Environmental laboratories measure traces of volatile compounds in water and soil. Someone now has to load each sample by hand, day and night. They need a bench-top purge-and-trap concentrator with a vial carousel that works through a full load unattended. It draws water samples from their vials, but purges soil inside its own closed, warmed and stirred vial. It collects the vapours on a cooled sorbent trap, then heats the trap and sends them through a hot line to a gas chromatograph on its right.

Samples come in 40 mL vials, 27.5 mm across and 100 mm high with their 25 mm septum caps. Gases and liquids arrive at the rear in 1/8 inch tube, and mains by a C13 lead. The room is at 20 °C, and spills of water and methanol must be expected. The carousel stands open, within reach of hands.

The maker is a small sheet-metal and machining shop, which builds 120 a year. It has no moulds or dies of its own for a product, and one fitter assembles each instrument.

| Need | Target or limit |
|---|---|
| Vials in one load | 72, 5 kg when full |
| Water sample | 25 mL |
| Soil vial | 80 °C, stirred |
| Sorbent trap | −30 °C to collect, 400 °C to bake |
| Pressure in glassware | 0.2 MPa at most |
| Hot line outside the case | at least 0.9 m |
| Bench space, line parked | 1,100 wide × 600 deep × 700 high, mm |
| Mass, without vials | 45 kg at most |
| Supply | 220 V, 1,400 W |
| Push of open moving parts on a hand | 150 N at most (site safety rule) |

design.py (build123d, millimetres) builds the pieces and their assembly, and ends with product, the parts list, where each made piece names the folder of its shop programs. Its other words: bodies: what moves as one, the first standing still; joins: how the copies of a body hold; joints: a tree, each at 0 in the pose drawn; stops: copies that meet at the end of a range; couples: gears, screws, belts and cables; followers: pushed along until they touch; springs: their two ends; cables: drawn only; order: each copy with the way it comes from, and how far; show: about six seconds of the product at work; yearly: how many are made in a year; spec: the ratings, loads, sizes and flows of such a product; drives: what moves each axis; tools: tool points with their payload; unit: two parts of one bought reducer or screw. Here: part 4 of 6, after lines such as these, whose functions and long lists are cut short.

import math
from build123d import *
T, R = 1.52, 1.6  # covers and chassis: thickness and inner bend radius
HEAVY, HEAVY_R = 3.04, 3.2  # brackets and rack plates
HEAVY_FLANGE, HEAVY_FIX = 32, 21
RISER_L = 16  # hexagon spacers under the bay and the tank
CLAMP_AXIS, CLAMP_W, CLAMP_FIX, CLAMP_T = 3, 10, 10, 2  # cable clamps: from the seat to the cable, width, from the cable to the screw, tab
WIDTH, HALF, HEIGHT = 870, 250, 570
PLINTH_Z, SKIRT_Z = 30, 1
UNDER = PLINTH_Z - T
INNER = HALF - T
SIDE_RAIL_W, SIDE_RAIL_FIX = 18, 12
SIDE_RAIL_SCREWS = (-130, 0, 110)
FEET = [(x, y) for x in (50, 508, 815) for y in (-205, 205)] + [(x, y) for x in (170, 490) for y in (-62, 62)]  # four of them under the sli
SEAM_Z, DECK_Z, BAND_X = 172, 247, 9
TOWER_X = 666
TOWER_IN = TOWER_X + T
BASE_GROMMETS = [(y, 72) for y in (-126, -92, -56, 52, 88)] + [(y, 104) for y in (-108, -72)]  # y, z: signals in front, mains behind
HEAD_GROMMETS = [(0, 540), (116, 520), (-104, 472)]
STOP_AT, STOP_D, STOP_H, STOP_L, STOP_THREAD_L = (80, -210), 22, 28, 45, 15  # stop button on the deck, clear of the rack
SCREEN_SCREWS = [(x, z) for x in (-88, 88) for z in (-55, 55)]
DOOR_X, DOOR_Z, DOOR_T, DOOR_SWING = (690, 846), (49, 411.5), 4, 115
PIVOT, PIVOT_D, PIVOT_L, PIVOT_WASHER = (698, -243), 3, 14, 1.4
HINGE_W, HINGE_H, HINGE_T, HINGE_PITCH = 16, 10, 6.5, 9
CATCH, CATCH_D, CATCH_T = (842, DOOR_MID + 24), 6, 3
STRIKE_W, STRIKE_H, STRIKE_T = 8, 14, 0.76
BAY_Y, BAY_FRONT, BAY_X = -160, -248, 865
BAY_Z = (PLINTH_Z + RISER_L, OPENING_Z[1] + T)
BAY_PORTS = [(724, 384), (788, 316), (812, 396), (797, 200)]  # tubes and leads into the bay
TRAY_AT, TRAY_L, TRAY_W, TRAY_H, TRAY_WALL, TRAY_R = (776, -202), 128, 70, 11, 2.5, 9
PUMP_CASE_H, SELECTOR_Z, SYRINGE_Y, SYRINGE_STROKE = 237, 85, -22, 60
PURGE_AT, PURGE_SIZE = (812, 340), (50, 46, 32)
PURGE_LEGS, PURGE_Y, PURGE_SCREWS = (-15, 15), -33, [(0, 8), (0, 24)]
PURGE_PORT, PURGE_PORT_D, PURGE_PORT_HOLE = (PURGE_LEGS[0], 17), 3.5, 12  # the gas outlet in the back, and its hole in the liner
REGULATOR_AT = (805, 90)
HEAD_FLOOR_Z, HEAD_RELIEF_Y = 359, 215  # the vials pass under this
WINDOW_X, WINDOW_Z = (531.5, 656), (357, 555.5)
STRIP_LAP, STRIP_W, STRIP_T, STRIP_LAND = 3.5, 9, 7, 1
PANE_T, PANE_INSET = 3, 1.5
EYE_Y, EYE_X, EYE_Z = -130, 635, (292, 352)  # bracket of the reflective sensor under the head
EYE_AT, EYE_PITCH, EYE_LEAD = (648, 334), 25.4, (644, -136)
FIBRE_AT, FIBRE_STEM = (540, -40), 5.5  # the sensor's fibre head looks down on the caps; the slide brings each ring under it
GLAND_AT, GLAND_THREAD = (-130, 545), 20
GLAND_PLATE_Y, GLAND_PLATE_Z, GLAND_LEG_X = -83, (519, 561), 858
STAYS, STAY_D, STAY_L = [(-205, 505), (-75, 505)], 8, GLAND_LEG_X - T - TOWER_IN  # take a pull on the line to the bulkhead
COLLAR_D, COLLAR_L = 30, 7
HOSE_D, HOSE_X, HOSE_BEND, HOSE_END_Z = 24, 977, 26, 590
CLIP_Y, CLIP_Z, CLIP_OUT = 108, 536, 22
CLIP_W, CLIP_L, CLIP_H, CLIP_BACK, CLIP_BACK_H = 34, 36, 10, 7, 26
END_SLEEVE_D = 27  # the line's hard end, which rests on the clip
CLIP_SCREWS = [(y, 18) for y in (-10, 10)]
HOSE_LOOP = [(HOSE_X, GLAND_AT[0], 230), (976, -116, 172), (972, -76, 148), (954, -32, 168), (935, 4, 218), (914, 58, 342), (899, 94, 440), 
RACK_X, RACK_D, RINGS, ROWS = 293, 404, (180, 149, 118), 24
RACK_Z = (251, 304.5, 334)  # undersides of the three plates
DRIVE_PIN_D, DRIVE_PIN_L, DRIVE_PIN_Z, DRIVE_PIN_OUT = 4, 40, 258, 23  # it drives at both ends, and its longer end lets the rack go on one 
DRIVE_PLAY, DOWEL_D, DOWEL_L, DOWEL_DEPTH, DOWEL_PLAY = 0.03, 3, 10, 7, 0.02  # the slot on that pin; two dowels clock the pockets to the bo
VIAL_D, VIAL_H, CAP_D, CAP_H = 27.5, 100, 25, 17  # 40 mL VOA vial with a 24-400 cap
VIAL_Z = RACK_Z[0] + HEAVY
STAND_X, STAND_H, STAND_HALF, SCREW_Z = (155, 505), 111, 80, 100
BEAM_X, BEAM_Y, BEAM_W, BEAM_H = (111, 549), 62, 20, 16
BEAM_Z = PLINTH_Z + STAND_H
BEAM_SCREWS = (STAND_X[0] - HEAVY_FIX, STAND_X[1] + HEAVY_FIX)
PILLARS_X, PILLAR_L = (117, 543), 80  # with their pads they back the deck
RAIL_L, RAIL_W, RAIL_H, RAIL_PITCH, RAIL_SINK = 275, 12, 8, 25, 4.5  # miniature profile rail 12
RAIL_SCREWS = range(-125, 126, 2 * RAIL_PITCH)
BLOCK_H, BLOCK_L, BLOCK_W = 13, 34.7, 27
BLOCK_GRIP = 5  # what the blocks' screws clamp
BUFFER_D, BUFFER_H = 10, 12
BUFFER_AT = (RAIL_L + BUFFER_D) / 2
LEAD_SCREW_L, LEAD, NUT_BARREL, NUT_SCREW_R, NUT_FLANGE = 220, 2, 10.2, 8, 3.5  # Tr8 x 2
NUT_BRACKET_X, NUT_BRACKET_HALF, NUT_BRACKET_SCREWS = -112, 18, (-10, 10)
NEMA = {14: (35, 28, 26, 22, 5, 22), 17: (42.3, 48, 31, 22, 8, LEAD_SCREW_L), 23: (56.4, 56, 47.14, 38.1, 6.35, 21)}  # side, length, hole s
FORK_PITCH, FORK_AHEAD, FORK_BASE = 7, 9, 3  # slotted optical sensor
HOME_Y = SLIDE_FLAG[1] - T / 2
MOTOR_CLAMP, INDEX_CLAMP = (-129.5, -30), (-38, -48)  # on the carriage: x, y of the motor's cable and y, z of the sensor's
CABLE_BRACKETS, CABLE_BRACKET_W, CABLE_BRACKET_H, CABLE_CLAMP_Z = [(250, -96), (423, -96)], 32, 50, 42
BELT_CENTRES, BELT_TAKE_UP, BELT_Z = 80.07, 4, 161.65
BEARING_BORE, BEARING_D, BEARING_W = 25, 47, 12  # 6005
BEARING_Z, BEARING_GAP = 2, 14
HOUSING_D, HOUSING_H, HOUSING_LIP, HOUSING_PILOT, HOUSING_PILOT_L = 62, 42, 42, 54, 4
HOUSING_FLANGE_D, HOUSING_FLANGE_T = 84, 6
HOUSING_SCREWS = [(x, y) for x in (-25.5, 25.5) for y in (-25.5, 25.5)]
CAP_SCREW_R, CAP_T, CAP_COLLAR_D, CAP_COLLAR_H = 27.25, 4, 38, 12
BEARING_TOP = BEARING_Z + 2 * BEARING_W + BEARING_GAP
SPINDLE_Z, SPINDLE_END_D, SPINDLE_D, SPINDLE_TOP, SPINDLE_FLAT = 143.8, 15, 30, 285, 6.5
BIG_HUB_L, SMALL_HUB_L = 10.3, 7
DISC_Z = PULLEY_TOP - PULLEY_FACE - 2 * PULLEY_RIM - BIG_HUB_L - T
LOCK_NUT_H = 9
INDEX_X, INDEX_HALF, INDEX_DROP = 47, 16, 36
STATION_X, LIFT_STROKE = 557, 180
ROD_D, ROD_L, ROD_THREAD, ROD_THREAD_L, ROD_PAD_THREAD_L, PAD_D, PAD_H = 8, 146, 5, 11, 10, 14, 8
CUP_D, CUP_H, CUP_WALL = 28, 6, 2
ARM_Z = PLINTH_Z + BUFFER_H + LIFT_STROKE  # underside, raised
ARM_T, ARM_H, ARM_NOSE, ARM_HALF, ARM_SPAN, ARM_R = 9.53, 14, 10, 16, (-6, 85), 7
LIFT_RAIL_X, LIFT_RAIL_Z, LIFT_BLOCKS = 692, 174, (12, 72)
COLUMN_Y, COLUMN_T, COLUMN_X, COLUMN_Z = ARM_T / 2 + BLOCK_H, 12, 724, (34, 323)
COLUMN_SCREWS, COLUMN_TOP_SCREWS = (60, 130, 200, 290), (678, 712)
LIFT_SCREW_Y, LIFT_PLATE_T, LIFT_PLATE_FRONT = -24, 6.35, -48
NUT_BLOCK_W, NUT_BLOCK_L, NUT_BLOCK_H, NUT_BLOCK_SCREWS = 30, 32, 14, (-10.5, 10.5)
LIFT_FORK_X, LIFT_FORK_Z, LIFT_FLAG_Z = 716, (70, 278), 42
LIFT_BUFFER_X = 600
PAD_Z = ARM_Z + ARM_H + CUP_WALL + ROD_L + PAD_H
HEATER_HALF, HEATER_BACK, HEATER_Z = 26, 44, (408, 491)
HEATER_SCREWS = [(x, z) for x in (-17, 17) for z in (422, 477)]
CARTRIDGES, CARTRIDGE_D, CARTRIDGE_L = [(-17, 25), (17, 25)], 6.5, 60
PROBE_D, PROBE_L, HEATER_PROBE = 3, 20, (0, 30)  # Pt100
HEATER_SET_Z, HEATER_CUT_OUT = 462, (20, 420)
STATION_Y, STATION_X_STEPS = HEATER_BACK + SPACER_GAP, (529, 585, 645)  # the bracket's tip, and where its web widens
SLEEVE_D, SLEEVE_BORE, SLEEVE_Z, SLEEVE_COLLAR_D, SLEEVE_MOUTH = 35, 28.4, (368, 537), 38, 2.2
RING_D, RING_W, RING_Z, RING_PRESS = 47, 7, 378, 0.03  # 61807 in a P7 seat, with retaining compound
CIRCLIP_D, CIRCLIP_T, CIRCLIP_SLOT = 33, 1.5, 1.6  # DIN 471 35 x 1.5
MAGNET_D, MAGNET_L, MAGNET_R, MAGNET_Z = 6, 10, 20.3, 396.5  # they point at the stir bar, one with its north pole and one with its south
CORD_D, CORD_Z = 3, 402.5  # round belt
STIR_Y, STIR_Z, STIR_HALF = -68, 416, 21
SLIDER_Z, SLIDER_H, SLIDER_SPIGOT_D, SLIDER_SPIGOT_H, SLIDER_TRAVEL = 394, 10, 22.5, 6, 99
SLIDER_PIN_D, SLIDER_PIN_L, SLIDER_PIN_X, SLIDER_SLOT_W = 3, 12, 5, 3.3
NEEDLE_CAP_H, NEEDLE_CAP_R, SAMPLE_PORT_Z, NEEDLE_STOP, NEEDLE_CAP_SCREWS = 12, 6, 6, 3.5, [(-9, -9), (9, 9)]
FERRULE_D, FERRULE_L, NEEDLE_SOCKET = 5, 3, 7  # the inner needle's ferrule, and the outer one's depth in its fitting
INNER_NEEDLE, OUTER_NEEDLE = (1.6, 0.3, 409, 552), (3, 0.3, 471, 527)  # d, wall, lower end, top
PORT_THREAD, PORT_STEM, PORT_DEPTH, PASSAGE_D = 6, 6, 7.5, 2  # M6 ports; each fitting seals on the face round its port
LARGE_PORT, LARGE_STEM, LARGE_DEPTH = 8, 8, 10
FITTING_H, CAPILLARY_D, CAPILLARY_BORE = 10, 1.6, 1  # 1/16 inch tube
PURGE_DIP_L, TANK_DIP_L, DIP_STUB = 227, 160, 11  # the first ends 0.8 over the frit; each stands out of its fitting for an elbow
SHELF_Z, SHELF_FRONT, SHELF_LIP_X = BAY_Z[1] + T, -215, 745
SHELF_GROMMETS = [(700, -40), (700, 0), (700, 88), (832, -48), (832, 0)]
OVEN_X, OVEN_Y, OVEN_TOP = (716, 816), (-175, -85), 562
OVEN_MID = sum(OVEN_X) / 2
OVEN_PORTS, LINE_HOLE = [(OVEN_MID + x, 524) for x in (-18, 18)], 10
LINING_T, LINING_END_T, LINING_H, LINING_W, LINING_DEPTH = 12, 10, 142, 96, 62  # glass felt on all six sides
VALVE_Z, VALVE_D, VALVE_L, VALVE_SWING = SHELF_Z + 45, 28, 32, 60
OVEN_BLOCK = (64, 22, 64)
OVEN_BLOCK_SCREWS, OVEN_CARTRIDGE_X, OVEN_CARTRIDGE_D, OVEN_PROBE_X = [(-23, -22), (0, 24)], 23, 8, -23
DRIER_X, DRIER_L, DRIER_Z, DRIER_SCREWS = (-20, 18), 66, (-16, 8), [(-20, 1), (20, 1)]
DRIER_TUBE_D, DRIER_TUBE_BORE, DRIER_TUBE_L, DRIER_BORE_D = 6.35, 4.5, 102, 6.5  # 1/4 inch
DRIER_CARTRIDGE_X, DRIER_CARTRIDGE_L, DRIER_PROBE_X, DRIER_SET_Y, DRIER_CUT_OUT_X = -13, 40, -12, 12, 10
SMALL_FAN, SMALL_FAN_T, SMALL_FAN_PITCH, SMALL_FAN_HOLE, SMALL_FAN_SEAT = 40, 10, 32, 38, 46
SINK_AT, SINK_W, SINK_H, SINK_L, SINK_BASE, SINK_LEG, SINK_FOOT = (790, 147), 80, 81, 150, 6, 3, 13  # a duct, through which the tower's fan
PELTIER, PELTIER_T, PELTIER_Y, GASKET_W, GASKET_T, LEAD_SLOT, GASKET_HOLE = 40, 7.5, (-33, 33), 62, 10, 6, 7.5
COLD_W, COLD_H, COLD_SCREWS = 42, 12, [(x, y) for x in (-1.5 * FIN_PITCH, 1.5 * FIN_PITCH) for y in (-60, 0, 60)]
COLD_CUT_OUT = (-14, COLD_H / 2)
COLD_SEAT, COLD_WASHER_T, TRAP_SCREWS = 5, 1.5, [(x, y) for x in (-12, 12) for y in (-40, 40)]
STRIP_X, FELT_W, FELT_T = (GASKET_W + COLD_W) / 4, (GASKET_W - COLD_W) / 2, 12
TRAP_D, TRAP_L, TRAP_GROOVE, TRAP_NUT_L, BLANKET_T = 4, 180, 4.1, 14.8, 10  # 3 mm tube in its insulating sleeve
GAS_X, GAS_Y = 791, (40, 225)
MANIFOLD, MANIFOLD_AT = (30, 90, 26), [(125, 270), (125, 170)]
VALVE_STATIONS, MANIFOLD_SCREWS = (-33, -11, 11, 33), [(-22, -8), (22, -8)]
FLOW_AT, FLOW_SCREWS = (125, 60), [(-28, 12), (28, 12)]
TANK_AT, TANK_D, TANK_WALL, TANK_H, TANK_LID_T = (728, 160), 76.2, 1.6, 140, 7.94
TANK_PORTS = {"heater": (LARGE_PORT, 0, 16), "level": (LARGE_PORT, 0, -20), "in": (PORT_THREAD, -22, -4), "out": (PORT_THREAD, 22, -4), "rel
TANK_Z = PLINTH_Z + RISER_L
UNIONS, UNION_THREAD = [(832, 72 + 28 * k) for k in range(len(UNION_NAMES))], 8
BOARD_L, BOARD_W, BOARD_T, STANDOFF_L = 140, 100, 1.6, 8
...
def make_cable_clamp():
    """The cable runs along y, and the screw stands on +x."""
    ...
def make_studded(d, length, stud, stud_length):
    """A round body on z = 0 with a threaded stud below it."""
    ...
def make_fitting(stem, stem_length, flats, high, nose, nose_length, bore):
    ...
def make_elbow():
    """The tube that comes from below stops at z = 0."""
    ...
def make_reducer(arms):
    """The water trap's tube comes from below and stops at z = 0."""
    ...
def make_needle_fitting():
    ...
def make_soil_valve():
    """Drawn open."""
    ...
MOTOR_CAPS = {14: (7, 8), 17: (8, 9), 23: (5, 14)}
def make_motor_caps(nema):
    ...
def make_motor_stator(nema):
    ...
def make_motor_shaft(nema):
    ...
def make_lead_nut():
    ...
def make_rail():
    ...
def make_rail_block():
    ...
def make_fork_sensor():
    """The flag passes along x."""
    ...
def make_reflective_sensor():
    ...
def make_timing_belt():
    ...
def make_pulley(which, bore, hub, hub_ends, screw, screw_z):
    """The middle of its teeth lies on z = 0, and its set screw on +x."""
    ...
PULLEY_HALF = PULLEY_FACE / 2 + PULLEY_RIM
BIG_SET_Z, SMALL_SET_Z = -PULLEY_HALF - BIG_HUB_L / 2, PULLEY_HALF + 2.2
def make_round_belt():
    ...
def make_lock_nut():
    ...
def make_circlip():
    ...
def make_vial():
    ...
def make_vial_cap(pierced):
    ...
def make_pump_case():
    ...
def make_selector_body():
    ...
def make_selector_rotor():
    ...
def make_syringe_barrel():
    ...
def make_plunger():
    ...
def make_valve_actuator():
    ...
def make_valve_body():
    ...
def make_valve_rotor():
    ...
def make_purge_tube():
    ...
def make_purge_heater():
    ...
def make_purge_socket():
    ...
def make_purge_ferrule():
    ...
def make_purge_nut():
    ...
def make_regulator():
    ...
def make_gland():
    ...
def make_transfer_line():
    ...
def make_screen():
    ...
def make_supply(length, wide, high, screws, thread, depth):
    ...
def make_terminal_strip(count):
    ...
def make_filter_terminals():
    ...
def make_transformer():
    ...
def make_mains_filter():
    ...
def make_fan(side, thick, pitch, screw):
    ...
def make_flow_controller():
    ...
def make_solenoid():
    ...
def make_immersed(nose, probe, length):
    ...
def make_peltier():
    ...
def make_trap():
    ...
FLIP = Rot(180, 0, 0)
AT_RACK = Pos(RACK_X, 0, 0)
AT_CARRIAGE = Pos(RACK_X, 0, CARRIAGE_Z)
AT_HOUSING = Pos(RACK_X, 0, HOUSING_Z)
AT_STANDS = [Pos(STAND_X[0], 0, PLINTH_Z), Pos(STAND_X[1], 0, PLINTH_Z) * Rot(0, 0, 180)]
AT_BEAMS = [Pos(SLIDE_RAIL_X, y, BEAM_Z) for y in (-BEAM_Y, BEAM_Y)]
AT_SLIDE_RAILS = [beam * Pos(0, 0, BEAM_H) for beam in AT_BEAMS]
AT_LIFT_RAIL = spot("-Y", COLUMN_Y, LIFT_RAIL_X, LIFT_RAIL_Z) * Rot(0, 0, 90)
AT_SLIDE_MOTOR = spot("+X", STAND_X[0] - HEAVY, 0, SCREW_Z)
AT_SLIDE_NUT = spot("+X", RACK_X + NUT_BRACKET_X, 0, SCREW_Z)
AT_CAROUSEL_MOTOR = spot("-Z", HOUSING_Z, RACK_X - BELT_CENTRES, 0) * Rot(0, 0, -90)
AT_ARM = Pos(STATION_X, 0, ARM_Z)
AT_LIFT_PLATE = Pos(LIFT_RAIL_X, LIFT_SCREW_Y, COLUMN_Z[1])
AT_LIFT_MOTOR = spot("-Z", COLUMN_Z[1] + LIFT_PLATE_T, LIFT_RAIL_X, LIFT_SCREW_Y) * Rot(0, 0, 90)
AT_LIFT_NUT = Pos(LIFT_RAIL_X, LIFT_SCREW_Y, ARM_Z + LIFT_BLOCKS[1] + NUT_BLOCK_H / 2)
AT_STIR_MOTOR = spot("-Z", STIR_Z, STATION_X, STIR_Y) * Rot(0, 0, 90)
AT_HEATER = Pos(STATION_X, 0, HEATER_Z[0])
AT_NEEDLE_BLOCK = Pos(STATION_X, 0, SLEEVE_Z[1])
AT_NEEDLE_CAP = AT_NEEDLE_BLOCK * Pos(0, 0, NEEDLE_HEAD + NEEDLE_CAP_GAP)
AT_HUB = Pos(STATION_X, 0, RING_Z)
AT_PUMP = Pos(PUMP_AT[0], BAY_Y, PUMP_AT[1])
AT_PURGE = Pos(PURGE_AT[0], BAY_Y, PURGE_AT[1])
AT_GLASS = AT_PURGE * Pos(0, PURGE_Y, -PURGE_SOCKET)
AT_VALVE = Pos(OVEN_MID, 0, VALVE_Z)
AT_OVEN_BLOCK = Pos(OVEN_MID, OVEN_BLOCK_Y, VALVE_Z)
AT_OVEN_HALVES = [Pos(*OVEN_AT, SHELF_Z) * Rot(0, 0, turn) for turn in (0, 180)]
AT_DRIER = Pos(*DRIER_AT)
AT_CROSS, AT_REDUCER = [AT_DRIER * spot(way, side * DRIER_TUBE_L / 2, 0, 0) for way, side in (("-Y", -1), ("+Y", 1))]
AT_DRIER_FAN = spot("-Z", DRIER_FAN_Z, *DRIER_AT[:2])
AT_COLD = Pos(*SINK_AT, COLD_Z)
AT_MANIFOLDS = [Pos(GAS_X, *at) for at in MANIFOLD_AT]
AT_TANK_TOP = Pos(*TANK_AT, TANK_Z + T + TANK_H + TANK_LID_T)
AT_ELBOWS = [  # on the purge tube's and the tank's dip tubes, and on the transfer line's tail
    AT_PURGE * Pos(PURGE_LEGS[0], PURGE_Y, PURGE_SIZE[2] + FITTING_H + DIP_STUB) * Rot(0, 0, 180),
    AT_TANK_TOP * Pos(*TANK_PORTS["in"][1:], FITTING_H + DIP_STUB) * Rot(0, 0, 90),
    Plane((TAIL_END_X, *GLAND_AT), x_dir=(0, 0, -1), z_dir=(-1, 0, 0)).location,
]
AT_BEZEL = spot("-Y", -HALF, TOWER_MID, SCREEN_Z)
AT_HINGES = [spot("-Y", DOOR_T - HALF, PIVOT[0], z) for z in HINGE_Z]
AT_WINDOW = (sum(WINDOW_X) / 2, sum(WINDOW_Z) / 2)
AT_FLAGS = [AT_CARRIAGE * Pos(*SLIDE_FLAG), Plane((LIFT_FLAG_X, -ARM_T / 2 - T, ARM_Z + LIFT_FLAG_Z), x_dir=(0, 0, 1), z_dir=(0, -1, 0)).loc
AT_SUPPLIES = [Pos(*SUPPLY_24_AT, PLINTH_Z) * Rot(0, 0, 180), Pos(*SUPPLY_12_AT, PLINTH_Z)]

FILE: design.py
AT_STRIPS = [at * Pos(length / 2 - 7, 0, high - 20) for at, (length, _, high) in zip(AT_SUPPLIES, SUPPLY_SIZES)]
AT_CLAMPS = {
    "motor clamp": AT_HOUSING * Pos(*MOTOR_CLAMP),
    "index clamp": AT_CARRIAGE * spot("-X", INDEX_X, *INDEX_CLAMP),
    **{f"clamp {k}": spot("-Y", y, x - CLAMP_FIX, PLINTH_Z + CABLE_CLAMP_Z) for k, (x, y) in enumerate(CABLE_BRACKETS, 1)},
}
AT_FILTER_TERMINALS = [Pos(*FILTER_AT, PLINTH_Z) * Pos(0, y, 16) for y in (FILTER_TERMINAL_Y, -FILTER_TERMINAL_Y)]
AT_FORKS = {
    "home": AT_STANDS[0] * Pos(-HEAVY_FIX, HOME_Y, STAND_H),
    "index": spot("-X", RACK_X + INDEX_X, -FORK_AHEAD, DISC_Z + T / 2),
    "down": spot("-Y", COLUMN_Y, LIFT_FORK_X, LIFT_FORK_Z[0]) * Rot(0, 0, 90),
    "up": spot("-Y", COLUMN_Y, LIFT_FORK_X, LIFT_FORK_Z[1]) * Rot(0, 0, -90),
}
SAMPLED = ROWS - 3  # the vial that is taken next
VIAL_PLACES = [AT_RACK * Pos(*p, VIAL_Z) for p in POCKETS]
CAP_LIFT = Pos(0, 0, VIAL_H - CAP_H)


def on(frame, way, z, points):
    return [frame * place for place in spots(way, z, points)]


def sunk(places, depth):
    """The far side of what screws at these places pass."""
    return [place * Pos(0, 0, -depth) * FLIP for place in places]


def against(frame, way, face, point, length):
    """A set screw whose tip lies at face."""
    return on(frame, way, face + vector(way).dot(Vector(1, 1, 1)) * length, [point])


# sets of standard parts: name: (piece, places); each goes in against its place's z
# The screws of the slide, carousel, lift and stirrer are set with medium thread locker; those in the heated blocks go in dry.
SETS = {}
for seam, (places, grip, _, _) in SEAMS.items():
    SETS[seam] = (f"Button screw M4x{6 if grip < 4 else 8}", places)
    SETS[seam + " nuts"] = ("Clinch nut M4", sunk(places, grip))
for name, (_, thick, place) in STUDS.items():
    SETS[name] = ("Earth stud" if name in EARTHS else "Backing stud", [place * Pos(0, 0, -thick)])
for name, (*_, place) in EARTHS.items():
    SETS |= {name + " tag": ("Earth terminal", [place]), name + " nut": ("Locking nut M4", [place * Pos(0, 0, TAG_T)])}
for name, place in AT_CLAMPS.items():
    head, in_sheet = place * Pos(CLAMP_FIX, 0, CLAMP_T), name != "motor clamp"
    SETS |= {name: ("Cable clamp", [place]), name + " screw": (f"Button screw M4x{6 if in_sheet else 8}", [head])}
    SETS |= {name + " nut": ("Clinch nut M4", sunk([head], CLAMP_T + T))} if in_sheet else {}
HEATER_FIX = spots("+Y", STATION_Y + HEAVY, about((STATION_X, 0), HEATER_SCREWS))
OVEN_FIX = spots("+Y", OVEN_Y[1], about((OVEN_MID, VALVE_Z), OVEN_BLOCK_SCREWS))
PURGE_MOUTHS = on(AT_PURGE, "-Z", 0, [(x, PURGE_Y) for x in PURGE_LEGS])
BOARD_FIX = [p for at in BOARD_AT.values() for p in about(at, BOARD_SCREWS)]
FORK_FIX = [(0, y) for y in span(0, FORK_PITCH)]
PILLAR_FIX = [(x, y) for x in PILLARS_X for y in (-BEAM_Y, BEAM_Y)]
SETS |= {
    "side rails": ("Button screw M4x10", spots("+Z", PLINTH_Z, [(x, y) for x in (SIDE_RAIL_FIX, WIDTH - SIDE_RAIL_FIX) for y in SIDE_RAIL_SCREWS])),
    "feet": ("Rubber foot", spots("-Z", UNDER, FEET)),
    "feet nuts": ("Clinch nut M6", spots("+Z", PLINTH_Z, FEET)),
    "buffer nut": ("Clinch nut M3", spots("-Z", UNDER, [(LIFT_BUFFER_X, 0)])),
    "standoffs": ("Standoff", spots("+Z", UNDER, BOARD_FIX)),
    "boards": ("Button screw M3x6", spots("+Z", BOARD_Z + BOARD_T, BOARD_FIX)),
    "supply 24": ("Button screw M4x5", spots("-Z", UNDER, about(SUPPLY_24_AT, SUPPLY_24_SCREWS))),

    "supply washers": ("Washer M3", spots("-Z", UNDER, about(SUPPLY_12_AT, SUPPLY_12_SCREWS))),
    "supply 12": ("Button screw M3x4", spots("-Z", UNDER - WASHER_T, about(SUPPLY_12_AT, SUPPLY_12_SCREWS))),
    "filter": ("Button screw M4x8", spots("-Z", UNDER, about(FILTER_AT, UNIT_SCREWS))),
    "breaker": ("Button screw M4x8", spots("+Y", HALF, about(BREAKER_AT, BREAKER_SCREWS))),
    "transformer": ("Socket screw M5x12", spots("-Z", UNDER, [TRANSFORMER_AT])),
    "remote": ("Button screw M3x5", spots("+Y", HALF, [(x, REMOTE_AT[1]) for x in span(REMOTE_AT[0], REMOTE_PITCH)])),
    "stop nut": ("Stop nut", spots("-Z", DECK_Z - T, [STOP_AT])),
    "base fan": ("Button screw M4x10", spots("+Y", HALF, about(BASE_FAN_AT, square(FAN_PITCH)))),
    "tower fan": ("Button screw M4x10", spots("+Y", HALF, about(TOWER_FAN_AT, square(FAN_PITCH)))),
    "bulkhead grommets": ("Grommet", spots("-X", TOWER_X, BASE_GROMMETS + HEAD_GROMMETS)),
    "shelf grommets": ("Grommet", spots("+Z", SHELF_Z, SHELF_GROMMETS)),
    "eye grommet": ("Small grommet", spots("-Z", HEAD_FLOOR_Z, [EYE_LEAD])),
    "bay grommets": ("Small grommet", spots("-Y", BAY_Y, BAY_PORTS)),
    "oven grommets": ("Small grommet", spots("+Y", OVEN_Y[1], OVEN_PORTS)),
    # slide
    "left beam nuts": ("Clinch nut M4", spots("-Z", BEAM_Z - HEAVY, [(BEAM_SCREWS[0], y) for y in (-BEAM_Y, BEAM_Y)])),
    "right beam nuts": ("Clinch nut M4", spots("-Z", BEAM_Z - HEAVY, [(BEAM_SCREWS[1], y) for y in (-BEAM_Y, BEAM_Y)])),
    "pillars": ("Pillar", spots("+Z", BEAM_Z + BEAM_H, PILLAR_FIX)),
    "deck pads": ("Deck pad", spots("+Z", BEAM_Z + BEAM_H + PILLAR_L, PILLAR_FIX)),
    "beams": ("Socket screw M4x22", spots("+Z", BEAM_Z + BEAM_H, [(x, y) for x in BEAM_SCREWS for y in (-BEAM_Y, BEAM_Y)])),
    "slide rails": ("Socket screw M3x8", [p for rail in AT_SLIDE_RAILS for p in on(rail, "+Z", RAIL_H - RAIL_SINK, [(x, 0) for x in RAIL_SCREWS])]),
    "slide buffers": ("Buffer", [p for rail in AT_SLIDE_RAILS for p in on(rail, "+Z", 0, [(-BUFFER_AT, 0), (BUFFER_AT, 0)])]),
    "slide blocks": ("Rail block", on(AT_CARRIAGE, "+Z", -BLOCK_H, CARRIAGE_BLOCKS)),
    "carriage": ("Socket screw M3x8", on(AT_CARRIAGE, "+Z", BLOCK_GRIP, CARRIAGE_BLOCK_SCREWS)),
    "slide motor": ("Socket screw M3x6", on(AT_SLIDE_MOTOR, "+Z", HEAVY, square(NEMA[17][2]))),
    "slide nut": ("Socket screw M3x8", on(AT_SLIDE_NUT, "+Z", NUT_FLANGE, NUT_SCREWS)),
    "nut bracket": ("Button screw M4x10", on(AT_CARRIAGE, "-Z", -HEAVY, NUT_BRACKET_FIX)),
    "slide flag": ("Socket screw M3x6", on(AT_FLAGS[0], "-Z", -T, FLAG_SCREWS)),
    **{name + " fork": (f"Socket screw M3x{6 if name in ('home', 'index') else 8}", on(place, "+Z", FORK_BASE, FORK_FIX)) for name, place in AT_FORKS.items()},
    "index fork nuts": ("Clinch nut M3", on(AT_FORKS["index"], "-Z", -T, FORK_FIX)),
    # carousel
    "housing": ("Socket screw M4x12", on(AT_HOUSING, "+Z", HOUSING_FLANGE_T, HOUSING_SCREWS)),
    "cap": ("Socket screw M3x10", on(AT_HOUSING, "+Z", HOUSING_H + CAP_T, CAP_SCREWS)),
    "carousel motor": ("Socket screw M4x20", on(AT_HOUSING, "+Z", MOTOR_CAPS[23][0], CAROUSEL_MOTOR_SCREWS)),
    "carousel motor nuts": ("Locking nut M4", on(AT_CARRIAGE, "-Z", 0, CAROUSEL_MOTOR_SCREWS)),
    "index bracket": ("Socket screw M3x6", on(AT_CARRIAGE, "-Z", -T, INDEX_FIX)),
    "spindle pulley": ("Set screw M4x8", against(AT_RACK, "+X", SPINDLE_FLAT, (0, BELT_Z + BIG_SET_Z), 8)),
    "motor pulley": ("Set screw M3x3", against(AT_RACK, "+X", NEMA[23][4] / 2 - 0.5 - BELT_CENTRES, (0, BELT_Z + SMALL_SET_Z), 3)),
    "disc": ("Socket screw M5x12", on(AT_RACK, "-Z", DISC_Z - 1.5, [(0, 0)])),
    "rack below": ("Button screw M3x8", on(AT_RACK, "-Z", RACK_Z[0], POST_PLACES + BOSS_SCREWS)),
    "rack boss": ("Button screw M3x8", on(AT_RACK, "+Z", RACK_Z[1] + HEAVY, BOSS_SCREWS)),
    "rack dowels": ("Rack dowel", on(AT_RACK, "+Z", RACK_Z[1] - DOWEL_DEPTH, DOWELS)),
    "rack above": ("Socket screw M3x40", on(AT_RACK, "+Z", RACK_Z[2] + HEAVY, POST_PLACES)),
    "rack centre": ("Socket screw M5x30", on(AT_RACK, "+Z", RACK_Z[1], [(0, 0)])),
    # lift
    "column": ("Button screw M4x10", spots("-X", TOWER_X, [(COLUMN_MID, z) for z in COLUMN_SCREWS])),
    "lift rail": ("Socket screw M3x8", on(AT_LIFT_RAIL, "+Z", RAIL_H - RAIL_SINK, [(x, 0) for x in RAIL_SCREWS])),
    "lift blocks": ("Rail block", [AT_LIFT_RAIL * Pos(ARM_Z + z - LIFT_RAIL_Z, 0, 0) for z in LIFT_BLOCKS]),
    "upper buffer": ("Buffer", on(AT_LIFT_RAIL, "+Z", 0, [(BUFFER_AT, 0)])),
    "lower buffer": ("Buffer", spots("+Z", PLINTH_Z, [(LIFT_BUFFER_X, 0)])),
    "arm": ("Socket screw M3x8", on(AT_ARM, "-Y", ARM_T / 2 - BLOCK_GRIP, ARM_BLOCK_SCREWS)),
    "rod": ("Socket screw M5x25", on(AT_ARM, "-Z", 0, [(0, 0)])),
    "nut block": ("Socket screw M3x40", on(AT_ARM, "-Y", -ARM_T / 2 - NUT_BLOCK_L, ARM_NUT_SCREWS)),
    "lift nut": ("Socket screw M3x8", on(AT_LIFT_NUT, "+Z", NUT_FLANGE, NUT_SCREWS)),
    "lift flag": ("Socket screw M3x8", on(AT_ARM, "-Y", -ARM_T / 2 - T, ARM_FLAG_SCREWS)),
    "lift motor": ("Socket screw M3x10", on(AT_LIFT_PLATE, "-Z", 0, square(NEMA[17][2]))),
    "lift plate": ("Socket screw M4x16", spots("+Z", COLUMN_Z[1] + LIFT_PLATE_T, [(x, COLUMN_MID) for x in COLUMN_TOP_SCREWS])),
    # needle station
    "heater": ("Button screw M4x25", HEATER_FIX),
    "heater spacers": ("Spacer", sunk(HEATER_FIX, HEAVY)),
    "sleeve set": ("Set screw M4x8", against(AT_HEATER, "-X", -SLEEVE_D / 2 + 0.025, (0, HEATER_SET_Z - HEATER_Z[0]), 8)),
    "left cartridge": ("Set screw M4x6", against(AT_HEATER, "-X", CARTRIDGES[0][0] - CARTRIDGE_D / 2, (CARTRIDGES[0][1], HEATER_SET_Z - HEATER_Z[0]), 6)),
    "right cartridge": ("Set screw M4x6", against(AT_HEATER, "+X", CARTRIDGES[1][0] + CARTRIDGE_D / 2, (CARTRIDGES[1][1], HEATER_SET_Z - HEATER_Z[0]), 6)),
    "heater probe": ("Temperature probe", on(AT_HEATER, "+Z", HEATER_H - PROBE_L, [HEATER_PROBE])),
    "heater cut-out": ("Low cut-out", on(AT_HEATER, "+X", HEATER_HALF, [(HEATER_CUT_OUT[0], HEATER_CUT_OUT[1] - HEATER_Z[0])])),
    "needle front": ("Button screw M3x8", spots("-Y", -SLEEVE_D / 2, [(STATION_X, NEEDLE_SCREW_Z)])),
    "needle rear": ("Button screw M3x8", spots("+Y", SLEEVE_D / 2, [(STATION_X, NEEDLE_SCREW_Z)])),
    "needle cap": ("Button screw M3x16", on(AT_NEEDLE_CAP, "+Z", NEEDLE_CAP_H, NEEDLE_CAP_SCREWS)),
    "needle fitting": ("Needle fitting", [AT_NEEDLE_BLOCK * NEEDLE_MOUNT]),
    "needle gas": ("Tube fitting", [AT_NEEDLE_BLOCK * GAS_PORTS[0]]),
    "soil valve": ("Soil valve", [AT_NEEDLE_BLOCK * GAS_PORTS[1]]),
    "needle sample": ("Tube fitting", [AT_NEEDLE_CAP * SAMPLE_PORTS[0]]),
    "soil gas": ("Tube fitting", [AT_NEEDLE_CAP * SAMPLE_PORTS[1]]),
    "stirrer motor": ("Socket screw M3x6", on(AT_STIR_MOTOR, "+Z", HEAVY, square(NEMA[14][2]))),
    "stirrer pulley": ("Set screw M4x6", against(Pos(STATION_X, STIR_Y, CORD_Z), "-X", 0.5 - NEMA[14][4] / 2, (0, STIR_SET_Z), 6)),
    "eye screws": ("Button screw M3x8", spots("+Y", EYE_Y + T, [(EYE_AT[0], z) for z in span(EYE_AT[1], EYE_PITCH)])),
    "fibre nut": ("Clinch nut M6", spots("+Z", HEAD_FLOOR_Z + T, [FIBRE_AT])),
    "fibre head": ("Fibre head", spots("+Z", HEAD_FLOOR_Z + T + 4, [FIBRE_AT])),
    # bay, gas and liquid
    "riser nuts": ("Clinch nut M4", spots("-Z", UNDER, RISERS)),
    "risers": ("Riser", spots("+Z", PLINTH_Z, RISERS)),
    "bay post": ("Button screw M4x8", spots("+Z", BAY_Z[0] + T, RISERS[:1])),
    "tank foot": ("Button screw M4x8", spots("+Z", TANK_Z + T, RISERS[1:])),
    "tank fittings": ("Tube fitting", on(AT_TANK_TOP, "+Z", 0, [TANK_PORTS[port][1:] for port in ("in", "out")])),
    "tank relief": ("Relief valve", on(AT_TANK_TOP, "+Z", 0, [TANK_PORTS["relief"][1:]])),
    "purge head": ("Button screw M4x12", on(AT_PURGE, "+Y", 2 * T, PURGE_SCREWS)),
    "purge fittings": ("Tube fitting", on(AT_PURGE, "+Z", PURGE_SIZE[2], [(x, PURGE_Y) for x in PURGE_LEGS])),
    "purge outlet": ("Tube fitting", on(AT_PURGE, "+Y", 0, [PURGE_PORT])),
    "regulator nut": ("Lock nut M20", spots("-Y", BAY_Y, [REGULATOR_AT])),
    "gas parts": ("Button screw M4x10", spots("-X", GAS_X - T, [p for at in MANIFOLD_AT for p in about(at, MANIFOLD_SCREWS)] + about(FLOW_AT, FLOW_SCREWS))),
    "solenoids": ("Solenoid valve", [at * seat for at in AT_MANIFOLDS for seat in MANIFOLD_SEATS][:-1]),
    "spare seat": ("Seat plug", [AT_MANIFOLDS[1] * MANIFOLD_SEATS[3]]),
    "outlets": ("Tube fitting", [AT_MANIFOLDS[m] * MANIFOLD_OUTLETS[k] for m, k in ((0, 2), (0, 3), (1, 2))]),
    "spare outlets": ("Blanking plug", [AT_MANIFOLDS[m] * MANIFOLD_OUTLETS[k] for m, k in ((0, 0), (1, 3))]),
    "gas relief": ("Relief valve", [AT_MANIFOLDS[1] * MANIFOLD_OUTLETS[0]]),
    **{port + " ports": ("Tube fitting", [at * MANIFOLD_PORTS[port] for at in AT_MANIFOLDS]) for port in ("supply", "trap", "vent")},
    "pressure sensor": ("Pressure sensor", [AT_MANIFOLDS[0] * MANIFOLD_PORTS["gauge"]]),
    "supply link": ("Tube fitting", [AT_MANIFOLDS[1] * MANIFOLD_PORTS["gauge"]]),
    "unions": ("Bulkhead union", spots("+Y", HALF, UNIONS)),
    "union nuts": ("Thin nut M8", spots("-Y", INNER, UNIONS)),
    # oven and cooler
    "oven block": ("Button screw M4x25", OVEN_FIX),
    "oven spacers": ("Spacer", sunk(OVEN_FIX, T)),
    "oven set": ("Set screw M4x6", against(AT_OVEN_BLOCK, "-Y", -OVEN_CARTRIDGE_D / 2, (OVEN_CARTRIDGE_X, 0), 6)),
    "oven probe": ("Temperature probe", on(AT_OVEN_BLOCK, "+Z", OVEN_BLOCK[2] / 2 - PROBE_L, [(OVEN_PROBE_X, 0)])),
    "oven cut-out": ("Thermal cut-out", on(AT_OVEN_BLOCK, "-Y", -OVEN_BLOCK[1] / 2, [(OVEN_PROBE_X, 0)])),
    "drier": ("Button screw M4x25", DRIER_FIX),
    "drier spacers": ("Spacer", sunk(DRIER_FIX, T)),
    "drier set": ("Set screw M4x6", [p for x, d in ((0, DRIER_TUBE_D), (DRIER_CARTRIDGE_X, CARTRIDGE_D)) for p in against(AT_DRIER, "+Z", d / 2, (x, DRIER_SET_Y), 6)]),
    "drier probe": ("Temperature probe", [AT_DRIER * DRIER_PROBE * Pos(0, 0, -PROBE_L)]),
    "drier cut-out": ("Water trap cut-out", on(AT_DRIER, "+Z", DRIER_Z[1], [(DRIER_CUT_OUT_X, 0)])),
    "drier fan": ("Button screw M3x8", DRIER_FAN_FIX),
    "cold cut-out": ("Low cut-out", on(AT_COLD, "-Y", -SINK_L / 2, [COLD_CUT_OUT])),
    "cold washers": ("Insulating washer", on(AT_COLD, "+Z", COLD_SEAT, COLD_SCREWS)),
    "cold block": ("Stainless screw M4x20", on(AT_COLD, "+Z", COLD_SEAT + COLD_WASHER_T, COLD_SCREWS)),
    "trap clamp": ("Button screw M3x6", on(AT_COLD, "+Z", COLD_H + T, TRAP_SCREWS)),
    # front and side
    "hinges": ("Button screw M3x12", [p for at in AT_HINGES for p in on(at, "+Z", DOOR_T + T, HINGE_SCREWS)]),
    "screen": ("Button screw M3x8", on(AT_BEZEL, "-Z", -T - BOARD_T, SCREEN_SCREWS)),
    "clip": ("Button screw M3x8", spots("-X", WIDTH - T, about((CLIP_Y, CLIP_Z), CLIP_SCREWS))),
    "stay roots": ("Button screw M4x8", spots("-X", TOWER_X, STAYS)),
    "stay ends": ("Button screw M4x8", spots("+X", GLAND_LEG_X, STAYS)),
    "gland nut": ("Lock nut M20", spots("-X", WIDTH - T, [GLAND_AT])),
}


def placed(piece, shape):
    return [place * shape for kind, places in SETS.values() if kind == piece for place in places]


def numbered(piece, first, last=None):
    return [f"{piece}-{k}" for k in range(first, (last or first) + 1)]


def copies(*names):
    """The names of the copies in these sets."""
    count, found = {}, []
    for name, (piece, places) in SETS.items():
        before = count.get(piece, 0)
        count[piece] = before + len(places)
        found += numbered(piece, before + 1, count[piece]) * (name in names)
    return found


if __name__ == "__main__":
    vial, cap, flag, fork, rail, bearing = make_vial(), make_vial_cap(False), make_flag(), make_fork_sensor(), make_rail(), (BEARING_Z, BEARING_TOP - BEARING_W)
    stile, head_rail, pocket_plate, post, tube, board = make_window_stile(), make_window_rail(), make_pocket_plate(), make_rack_post(), make_rack_tube(), make_board()
    cut_out = make_fitting(4, 5, 15, 4, 15, 10, 0)
    assembly = Compound(children=[
        Location() * make_plinth(),  # Plinth-1
        Pos(SIDE_RAIL_W / 2, 0, SKIRT_Z) * make_left_rail(),  # Left rail-1
        Pos(WIDTH - SIDE_RAIL_W / 2, 0, SKIRT_Z) * make_right_rail(),  # Right rail-1
        Location() * make_front_panel(),  # Front panel-1
        Location() * make_left_panel(),  # Left panel-1
        Location() * make_rear_sill(),  # Rear sill-1
        Location() * make_base_rear_panel(),  # Base rear panel-1
        Location() * make_deck(),  # Deck-1
        Location() * make_bulkhead(),  # Bulkhead-1
        Location() * make_tower_front(),  # Tower front-1
        Location() * make_tower_cover(),  # Tower cover-1
        Location() * make_tower_rear_panel(),  # Tower rear panel-1
        Location() * make_gland_plate(),  # Gland plate-1
        *[place * make_stay() for place in spots("+X", TOWER_IN, STAYS)],  # Stay
        Location() * make_bay_liner(),  # Bay liner-1
        Location() * make_door_stop(),  # Door stop-1
        Location() * make_shelf(),  # Shelf-1
        Location() * make_gas_bracket(),  # Gas bracket-1
        Location() * make_head_cover(),  # Head cover-1
        Location() * make_head_front(),  # Head front-1
        Location() * make_head_rear(),  # Head rear-1
        Location() * make_head_floor(),  # Head floor-1
        Location() * make_sensor_bracket(),  # Sensor bracket-1
        Pos(EYE_AT[0], EYE_Y, EYE_AT[1]) * make_reflective_sensor(),  # Reflective sensor-1
        *placed("Fibre head", make_fitting(6, FIBRE_STEM, 8, 3, 4, 8, 0)),  # Fibre head
        *[Pos(x, -INNER, AT_WINDOW[1]) * Rot(0, turn, 0) * stile for x, turn in zip(WINDOW_X, (0, 180))],  # Window stile
        *[Pos(AT_WINDOW[0], -INNER, z) * Rot(0, turn, 0) * head_rail for z, turn in zip(WINDOW_Z, (-90, 90))],  # Window rail
        spot("-Y", STRIP_T + PANE_T - INNER, *AT_WINDOW) * make_window_pane(),  # Window pane-1
        AT_BEZEL * make_bezel(),  # Bezel-1
        AT_BEZEL * make_screen(),  # Touch screen-1
        Location() * make_door(),  # Door-1
        *[at * Pos(0, 0, DOOR_T) * make_hinge_plate() for at in AT_HINGES],  # Hinge plate
        *[at * make_hinge_block() for at in AT_HINGES],  # Hinge block
        *[Pos(*PIVOT, z) * make_rod(PIVOT_D, PIVOT_L) for z in (DOOR_Z[0] + HINGE_H - PIVOT_L, DOOR_Z[1] - HINGE_H)],  # Pivot pin
        *[Pos(*PIVOT, z) * make_ring(PIVOT_D + 0.2, 6, PIVOT_WASHER) for z in (BAY_Z[0] + T + 0.04, DOOR_Z[1] + 0.04)],  # Pivot washer
        spot("+Y", DOOR_T - HALF, *CATCH) * make_strike(),  # Strike-1
        spot("+Y", DOOR_T - HALF + STRIKE_T, *CATCH) * make_rod(CATCH_D, CATCH_T, 0.1),  # Door magnet-1
        Pos(*TRAY_AT, BAY_Z[0] + T) * make_drip_tray(),  # Drip tray-1
        spot("+X", WIDTH, *GLAND_AT) * make_gland_collar(),  # Gland collar-1
        spot("+X", WIDTH + COLLAR_L, *GLAND_AT) * make_gland(),  # Gland-1
        Location() * make_transfer_line(),  # Transfer line-1
        Pos(*HOSE_LOOP[-1][:2], HOSE_END_Z + 3) * make_fitting(10, 3, 14, 9, 6, 2, 1.6),  # Line fitting-1
        Pos(*HOSE_LOOP[-1][:2], CLIP_Z + CLIP_H) * make_ring(HOSE_D, END_SLEEVE_D, HOSE_END_Z - CLIP_Z - CLIP_H),  # Line sleeve-1
        Pos(WIDTH, CLIP_Y, CLIP_Z) * make_hose_clip(),  # Hose clip-1
        *[at * make_slide_stand() for at in AT_STANDS],  # Slide stand
        *[at * make_slide_beam() for at in AT_BEAMS],  # Slide beam
        *placed("Pillar", make_pillar(PILLAR_L)),  # Pillar
        *placed("Riser", make_pillar(RISER_L)),  # Riser
        *placed("Deck pad", make_studded(PAD_D, PAD_H, 4, 8)),  # Deck pad
        *[Pos(*at, PLINTH_Z) * make_cable_bracket() for at in CABLE_BRACKETS],  # Cable bracket
        *placed("Cable clamp", make_cable_clamp()),  # Cable clamp
        *[at * rail for at in (*AT_SLIDE_RAILS, AT_LIFT_RAIL)],  # Rail
        *placed("Rail block", make_rail_block()),  # Rail block
        *placed("Buffer", make_studded(BUFFER_D, BUFFER_H, 3, 6)),  # Buffer
        *[at * make_motor_caps(17) for at in (AT_SLIDE_MOTOR, AT_LIFT_MOTOR)],  # Screw motor caps
        *[at * make_motor_stator(17) for at in (AT_SLIDE_MOTOR, AT_LIFT_MOTOR)],  # Screw motor stator
        *[at * make_motor_shaft(17) for at in (AT_SLIDE_MOTOR, AT_LIFT_MOTOR)],  # Lead screw
        *[at * make_lead_nut() for at in (AT_SLIDE_NUT, AT_LIFT_NUT)],  # Lead nut
        *[at * flag for at in AT_FLAGS],  # Flag
        *[at * fork for at in AT_FORKS.values()],  # Slotted sensor
        AT_CARRIAGE * make_carriage(),  # Carriage-1
        AT_CARRIAGE * Pos(NUT_BRACKET_X, 0, 0) * make_nut_bracket(),  # Nut bracket-1
        AT_CARRIAGE * Pos(INDEX_X, 0, 0) * make_index_bracket(),  # Index bracket-1
        AT_CAROUSEL_MOTOR * make_motor_caps(23),  # Carousel motor caps-1
        AT_CAROUSEL_MOTOR * make_motor_stator(23),  # Carousel motor stator-1
        AT_CAROUSEL_MOTOR * make_motor_shaft(23),  # Carousel motor shaft-1
        Pos(RACK_X - BELT_CENTRES, 0, BELT_Z) * make_pulley(1, NEMA[23][4], 12, (PULLEY_HALF, PULLEY_HALF + SMALL_HUB_L), 3, SMALL_SET_Z),  # Motor pulley-1
        Pos(RACK_X, 0, BELT_Z) * make_pulley(0, SPINDLE_END_D, 30, (-PULLEY_HALF - BIG_HUB_L, -PULLEY_HALF), 4, BIG_SET_Z),  # Spindle pulley-1
        Pos(RACK_X, 0, BELT_Z) * Rot(0, 0, 180) * make_timing_belt(),  # Timing belt-1
        AT_HOUSING * make_bearing_housing(),  # Bearing housing-1
        AT_HOUSING * Pos(0, 0, HOUSING_H) * make_bearing_cap(),  # Bearing cap-1
        *[AT_HOUSING * Pos(0, 0, z) * make_race(32.1, BEARING_D, BEARING_W, 0.5) for z in bearing],  # Spindle bearing outer
        *[AT_HOUSING * Pos(0, 0, z) * make_race(BEARING_BORE, 32, BEARING_W, 0.5) for z in bearing],  # Spindle bearing inner
        AT_HOUSING * Pos(0, 0, BEARING_Z + BEARING_W) * make_outer_spacer(),  # Outer spacer-1
        AT_HOUSING * Pos(0, 0, BEARING_Z + BEARING_W) * make_inner_spacer(),  # Inner spacer-1
        AT_HOUSING * Pos(0, 0, BEARING_Z - LOCK_NUT_H) * make_lock_nut(),  # Spindle nut-1
        Pos(RACK_X, 0, SPINDLE_Z) * make_spindle(),  # Spindle-1

        spot("-X", RACK_X + DRIVE_PIN_OUT, 0, DRIVE_PIN_Z) * make_rod(DRIVE_PIN_D, DRIVE_PIN_L),  # Drive pin-1
        Pos(RACK_X, 0, DISC_Z) * make_index_disc(),  # Index disc-1
        Pos(RACK_X, 0, DISC_Z - 1.5) * make_ring(5.3, 20, 1.5),  # Disc washer-1
        Pos(RACK_X, 0, RACK_Z[0]) * make_rack_floor(),  # Rack floor-1
        *[Pos(RACK_X, 0, z) * pocket_plate for z in RACK_Z[1:]],  # Pocket plate
        Pos(RACK_X, 0, VIAL_Z) * make_rack_boss(),  # Rack boss-1
        *placed("Rack dowel", make_rod(DOWEL_D, DOWEL_L)),  # Rack dowel
        *[AT_RACK * Pos(*p, VIAL_Z) * post for p in POST_PLACES],  # Rack post
        *[AT_RACK * Pos(*p, RACK_Z[1] + HEAVY) * tube for p in POST_PLACES],  # Rack tube
        *[at * vial for k, at in enumerate(VIAL_PLACES) if k != SAMPLED],  # Vial
        VIAL_PLACES[SAMPLED] * vial,  # Sampled vial-1
        *[at * CAP_LIFT * cap for k, at in enumerate(VIAL_PLACES) if k != SAMPLED],  # Vial cap
        VIAL_PLACES[SAMPLED] * CAP_LIFT * make_vial_cap(True),  # Pierced cap-1
        Location() * make_lift_column(),  # Lift column-1
        AT_LIFT_PLATE * make_lift_motor_plate(),  # Lift motor plate-1
        AT_ARM * make_lift_arm(),  # Lift arm-1
        AT_LIFT_NUT * make_lift_nut_block(),  # Lift nut block-1
        AT_ARM * Pos(0, 0, ARM_H) * make_drip_cup(),  # Drip cup-1
        AT_ARM * Pos(0, 0, ARM_H + CUP_WALL) * make_lift_rod(),  # Lift rod-1
        Pos(STATION_X, 0, PAD_Z - PAD_H) * make_studded(PAD_D, PAD_H, 4, 8),  # Lift pad-1
        Location() * make_station_bracket(),  # Station bracket-1
        AT_HEATER * make_heater_block(),  # Heater block-1
        *[AT_HEATER * Pos(*p, HEATER_H - CARTRIDGE_L) * make_rod(CARTRIDGE_D, CARTRIDGE_L) for p in CARTRIDGES],  # Vial heater
        Pos(STATION_X, 0, SLEEVE_Z[0]) * make_vial_sleeve(),  # Vial sleeve-1
        Pos(STATION_X, 0, SLIDER_Z) * make_cap_slider(),  # Cap slider-1
        spot("+X", STATION_X + SLIDER_PIN_X, 0, SLIDER_PIN_Z) * make_rod(SLIDER_PIN_D, SLIDER_PIN_L),  # Slider pin-1
        Pos(STATION_X, 0, SLIDER_Z + SLIDER_H) * make_slider_spring(),  # Slider spring-1
        AT_NEEDLE_BLOCK * make_needle_block(),  # Needle block-1
        AT_NEEDLE_CAP * make_needle_cap(),  # Needle cap-1
        AT_NEEDLE_CAP * Pos(0, 0, -FERRULE_L / 2) * make_ring(INNER_NEEDLE[0], FERRULE_D, FERRULE_L),  # Needle ferrule-1
        *placed("Needle fitting", make_needle_fitting()),  # Needle fitting
        *placed("Soil valve", make_soil_valve()),  # Soil valve
        Pos(STATION_X, 0, INNER_NEEDLE[2]) * make_inner_needle(),  # Inner needle-1
        Pos(STATION_X, 0, OUTER_NEEDLE[2]) * make_outer_needle(),  # Outer needle-1
        Pos(STATION_X, 0, INNER_NEEDLE[2]) * make_needle_point(),  # Needle point-1
        Pos(STATION_X, 0, OUTER_NEEDLE[2]) * make_needle_nose(),  # Needle nose-1
        *[Pos(STATION_X, 0, RING_Z + k * RING_W) * make_race(SLEEVE_D, 39, RING_W, 0.3) for k in range(2)],  # Stirrer bearing inner
        *[Pos(STATION_X, 0, RING_Z + k * RING_W) * make_race(39.1, RING_D, RING_W, 0.3) for k in range(2)],  # Stirrer bearing outer
        Pos(STATION_X, 0, RING_Z - CIRCLIP_T) * make_circlip(),  # Circlip-1
        AT_HUB * make_stirrer_hub(),  # Stirrer hub-1
        *[AT_HUB * at * make_rod(MAGNET_D, MAGNET_L, 0.1) for at in MAGNET_PLACES],  # Stirrer magnet
        Location() * make_stirrer_bracket(),  # Stirrer bracket-1
        AT_STIR_MOTOR * make_motor_caps(14),  # Stirrer motor caps-1
        AT_STIR_MOTOR * make_motor_stator(14),  # Stirrer motor stator-1
        AT_STIR_MOTOR * make_motor_shaft(14),  # Stirrer motor shaft-1
        Pos(STATION_X, STIR_Y, CORD_Z) * make_stirrer_pulley(),  # Stirrer pulley-1
        Pos(STATION_X, 0, CORD_Z) * Rot(0, 0, -90) * make_round_belt(),  # Round belt-1
        AT_PUMP * make_pump_case(),  # Pump case-1
        AT_PUMP * make_selector_body(),  # Selector body-1
        AT_PUMP * make_selector_rotor(),  # Selector rotor-1
        AT_PUMP * Pos(0, SYRINGE_Y, 0) * make_syringe_barrel(),  # Syringe barrel-1
        AT_PUMP * make_plunger(),  # Syringe plunger-1
        AT_PURGE * make_purge_head(),  # Purge head-1
        *[at * make_purge_socket() for at in PURGE_MOUTHS],  # Purge tube socket
        *[at * make_purge_ferrule() for at in PURGE_MOUTHS],  # Purge tube ferrule
        *[at * make_purge_nut() for at in PURGE_MOUTHS],  # Purge tube nut
        AT_GLASS * make_purge_tube(),  # Purge tube-1
        AT_GLASS * Pos(PURGE_LEGS[0], 0, -165) * make_purge_heater(),  # Purge heater-1
        AT_ELBOWS[0] * Pos(0, 0, -PURGE_DIP_L) * make_ring(CAPILLARY_BORE, CAPILLARY_D, PURGE_DIP_L),  # Purge dip tube-1
        spot("-Y", BAY_Y + T, *REGULATOR_AT) * make_regulator(),  # Regulator-1
        *[at * make_manifold() for at in AT_MANIFOLDS],  # Manifold
        *placed("Solenoid valve", make_solenoid()),  # Solenoid valve
        *placed("Pressure sensor", make_fitting(PORT_THREAD, PORT_STEM, 10, 8, 11, 24, 0)),  # Pressure sensor
        *placed("Tube fitting", make_fitting(PORT_THREAD, PORT_STEM, 8, FITTING_H - 3, 5, 3, CAPILLARY_D)),  # Tube fitting
        *placed("Blanking plug", make_fitting(PORT_THREAD, PORT_STEM, 8, 7, 5, 1, 0)),  # Blanking plug
        *placed("Seat plug", make_fitting(LARGE_PORT, LARGE_STEM, 11, 5, 8, 1, 0)),  # Seat plug
        *placed("Relief valve", make_fitting(PORT_THREAD, PORT_STEM, 11, 16, 6, 6, 0)),  # Relief valve
        *[at * make_elbow() for at in AT_ELBOWS],  # Elbow union
        *placed("Bulkhead union", make_fitting(UNION_THREAD, 14, 13, 5, 10, 12, CAPILLARY_D)),  # Bulkhead union
        Pos(GAS_X, *FLOW_AT) * make_flow_controller(),  # Flow controller-1
        Pos(*TANK_AT, TANK_Z) * make_tank_base(),  # Tank base-1
        Pos(*TANK_AT, TANK_Z + T) * make_tank_shell(),  # Tank shell-1
        AT_TANK_TOP * Pos(0, 0, -TANK_LID_T) * make_tank_lid(),  # Tank lid-1
        Pos(*TANK_AT, TANK_Z + T) * make_ring(TANK_D, 94, TANK_H),  # Tank lagging-1
        AT_TANK_TOP * Pos(*TANK_PORTS["heater"][1:]) * make_immersed(12, 6.5, 130),  # Tank heater-1
        AT_TANK_TOP * Pos(*TANK_PORTS["level"][1:]) * make_immersed(8, 6, 50),  # Level switch-1
        AT_ELBOWS[1] * Pos(0, 0, -TANK_DIP_L) * make_ring(CAPILLARY_BORE, CAPILLARY_D, TANK_DIP_L),  # Tank dip tube-1
        Location() * make_oven_front_wall(),  # Oven front wall-1
        Location() * make_oven_rear_wall(),  # Oven rear wall-1
        *[at * make_oven_cover() for at in AT_OVEN_HALVES],  # Oven cover
        Location() * make_oven_front_lining(),  # Oven front lining-1
        Location() * make_oven_rear_lining(),  # Oven rear lining-1
        *[at * make_oven_side_lining() for at in AT_OVEN_HALVES],  # Oven side lining
        *[at * Pos(0, 0, z) * make_oven_end_lining() for z in (OVEN_TOP - T - LINING_END_T - SHELF_Z, 0) for at in AT_OVEN_HALVES],  # Oven end lining
        AT_OVEN_BLOCK * make_oven_block(),  # Oven block-1
        AT_OVEN_BLOCK * Pos(OVEN_CARTRIDGE_X, 0, OVEN_BLOCK[2] / 2 - CARTRIDGE_L) * make_rod(OVEN_CARTRIDGE_D, CARTRIDGE_L),  # Oven heater-1
        AT_VALVE * make_valve_actuator(),  # Valve actuator-1
        AT_VALVE * make_valve_body(),  # Valve body-1
        AT_VALVE * make_valve_rotor(),  # Valve rotor-1
        AT_DRIER * make_water_trap_block(),  # Water trap block-1
        AT_REDUCER * Pos(0, 0, -DRIER_TUBE_L) * make_ring(DRIER_TUBE_BORE, DRIER_TUBE_D, DRIER_TUBE_L),  # Water trap-1
        AT_CROSS * make_reducer(3),  # Reducing cross-1
        AT_REDUCER * make_reducer(1),  # Reducing union-1
        AT_DRIER * spot("-Y", DRIER_L / 2, DRIER_CARTRIDGE_X, 0) * make_rod(CARTRIDGE_D, DRIER_CARTRIDGE_L),  # Water trap heater-1
        Location() * make_water_trap_bracket(),  # Water trap bracket-1
        AT_DRIER_FAN * make_fan(SMALL_FAN, SMALL_FAN_T, SMALL_FAN_PITCH, 3),  # Water trap fan-1
        *placed("Temperature probe", make_rod(PROBE_D, PROBE_L + 4)),  # Temperature probe
        *placed("Thermal cut-out", cut_out),  # Thermal cut-out
        *placed("Water trap cut-out", cut_out),  # Water trap cut-out
        *placed("Low cut-out", cut_out),  # Low cut-out
        Pos(*SINK_AT, SHELF_Z) * make_heat_sink(),  # Heat sink-1
        *[AT_COLD * Pos(0, y, -PELTIER_T) * make_peltier() for y in PELTIER_Y],  # Peltier module
        AT_COLD * Pos(0, 0, -PELTIER_T) * make_cooler_gasket(),  # Cooler gasket-1
        AT_COLD * make_cold_block(),  # Cold block-1
        AT_COLD * spot("+Y", 0, 0, COLD_H - TRAP_D / 2) * make_trap(),  # Sorbent trap-1
        AT_COLD * Pos(0, 0, COLD_H) * make_trap_clamp(),  # Trap clamp-1
        AT_COLD * Pos(0, 0, COLD_H + T) * make_cold_blanket(),  # Cold blanket-1
        *[AT_COLD * Pos(x, 0, GASKET_T - PELTIER_T) * make_cold_strip() for x in (-STRIP_X, STRIP_X)],  # Cold strip
        *placed("Insulating washer", make_ring(4.3, 8, COLD_WASHER_T)),  # Insulating washer
        Pos(*BOARD_AT["controller"], BOARD_Z) * board,  # Controller board-1
        Pos(*BOARD_AT["stepper"], BOARD_Z) * board,  # Stepper board-1
        Pos(*BOARD_AT["heater"], BOARD_Z) * board,  # Heater board-1
        AT_SUPPLIES[0] * make_supply(*SUPPLY_SIZES[0], SUPPLY_24_SCREWS, *SUPPLY_THREADS[0]),  # Supply 24 V-1
        AT_STRIPS[0] * make_terminal_strip(9),  # Terminals 24 V-1
        AT_SUPPLIES[1] * make_supply(*SUPPLY_SIZES[1], SUPPLY_12_SCREWS, *SUPPLY_THREADS[1]),  # Supply 12 V-1
        AT_STRIPS[1] * make_terminal_strip(7),  # Terminals 12 V-1
        Pos(*TRANSFORMER_AT, PLINTH_Z) * make_transformer(),  # Transformer-1
        Pos(*FILTER_AT, PLINTH_Z) * make_mains_filter(),  # Mains filter-1
        *[at * make_filter_terminals() for at in AT_FILTER_TERMINALS],  # Filter terminals
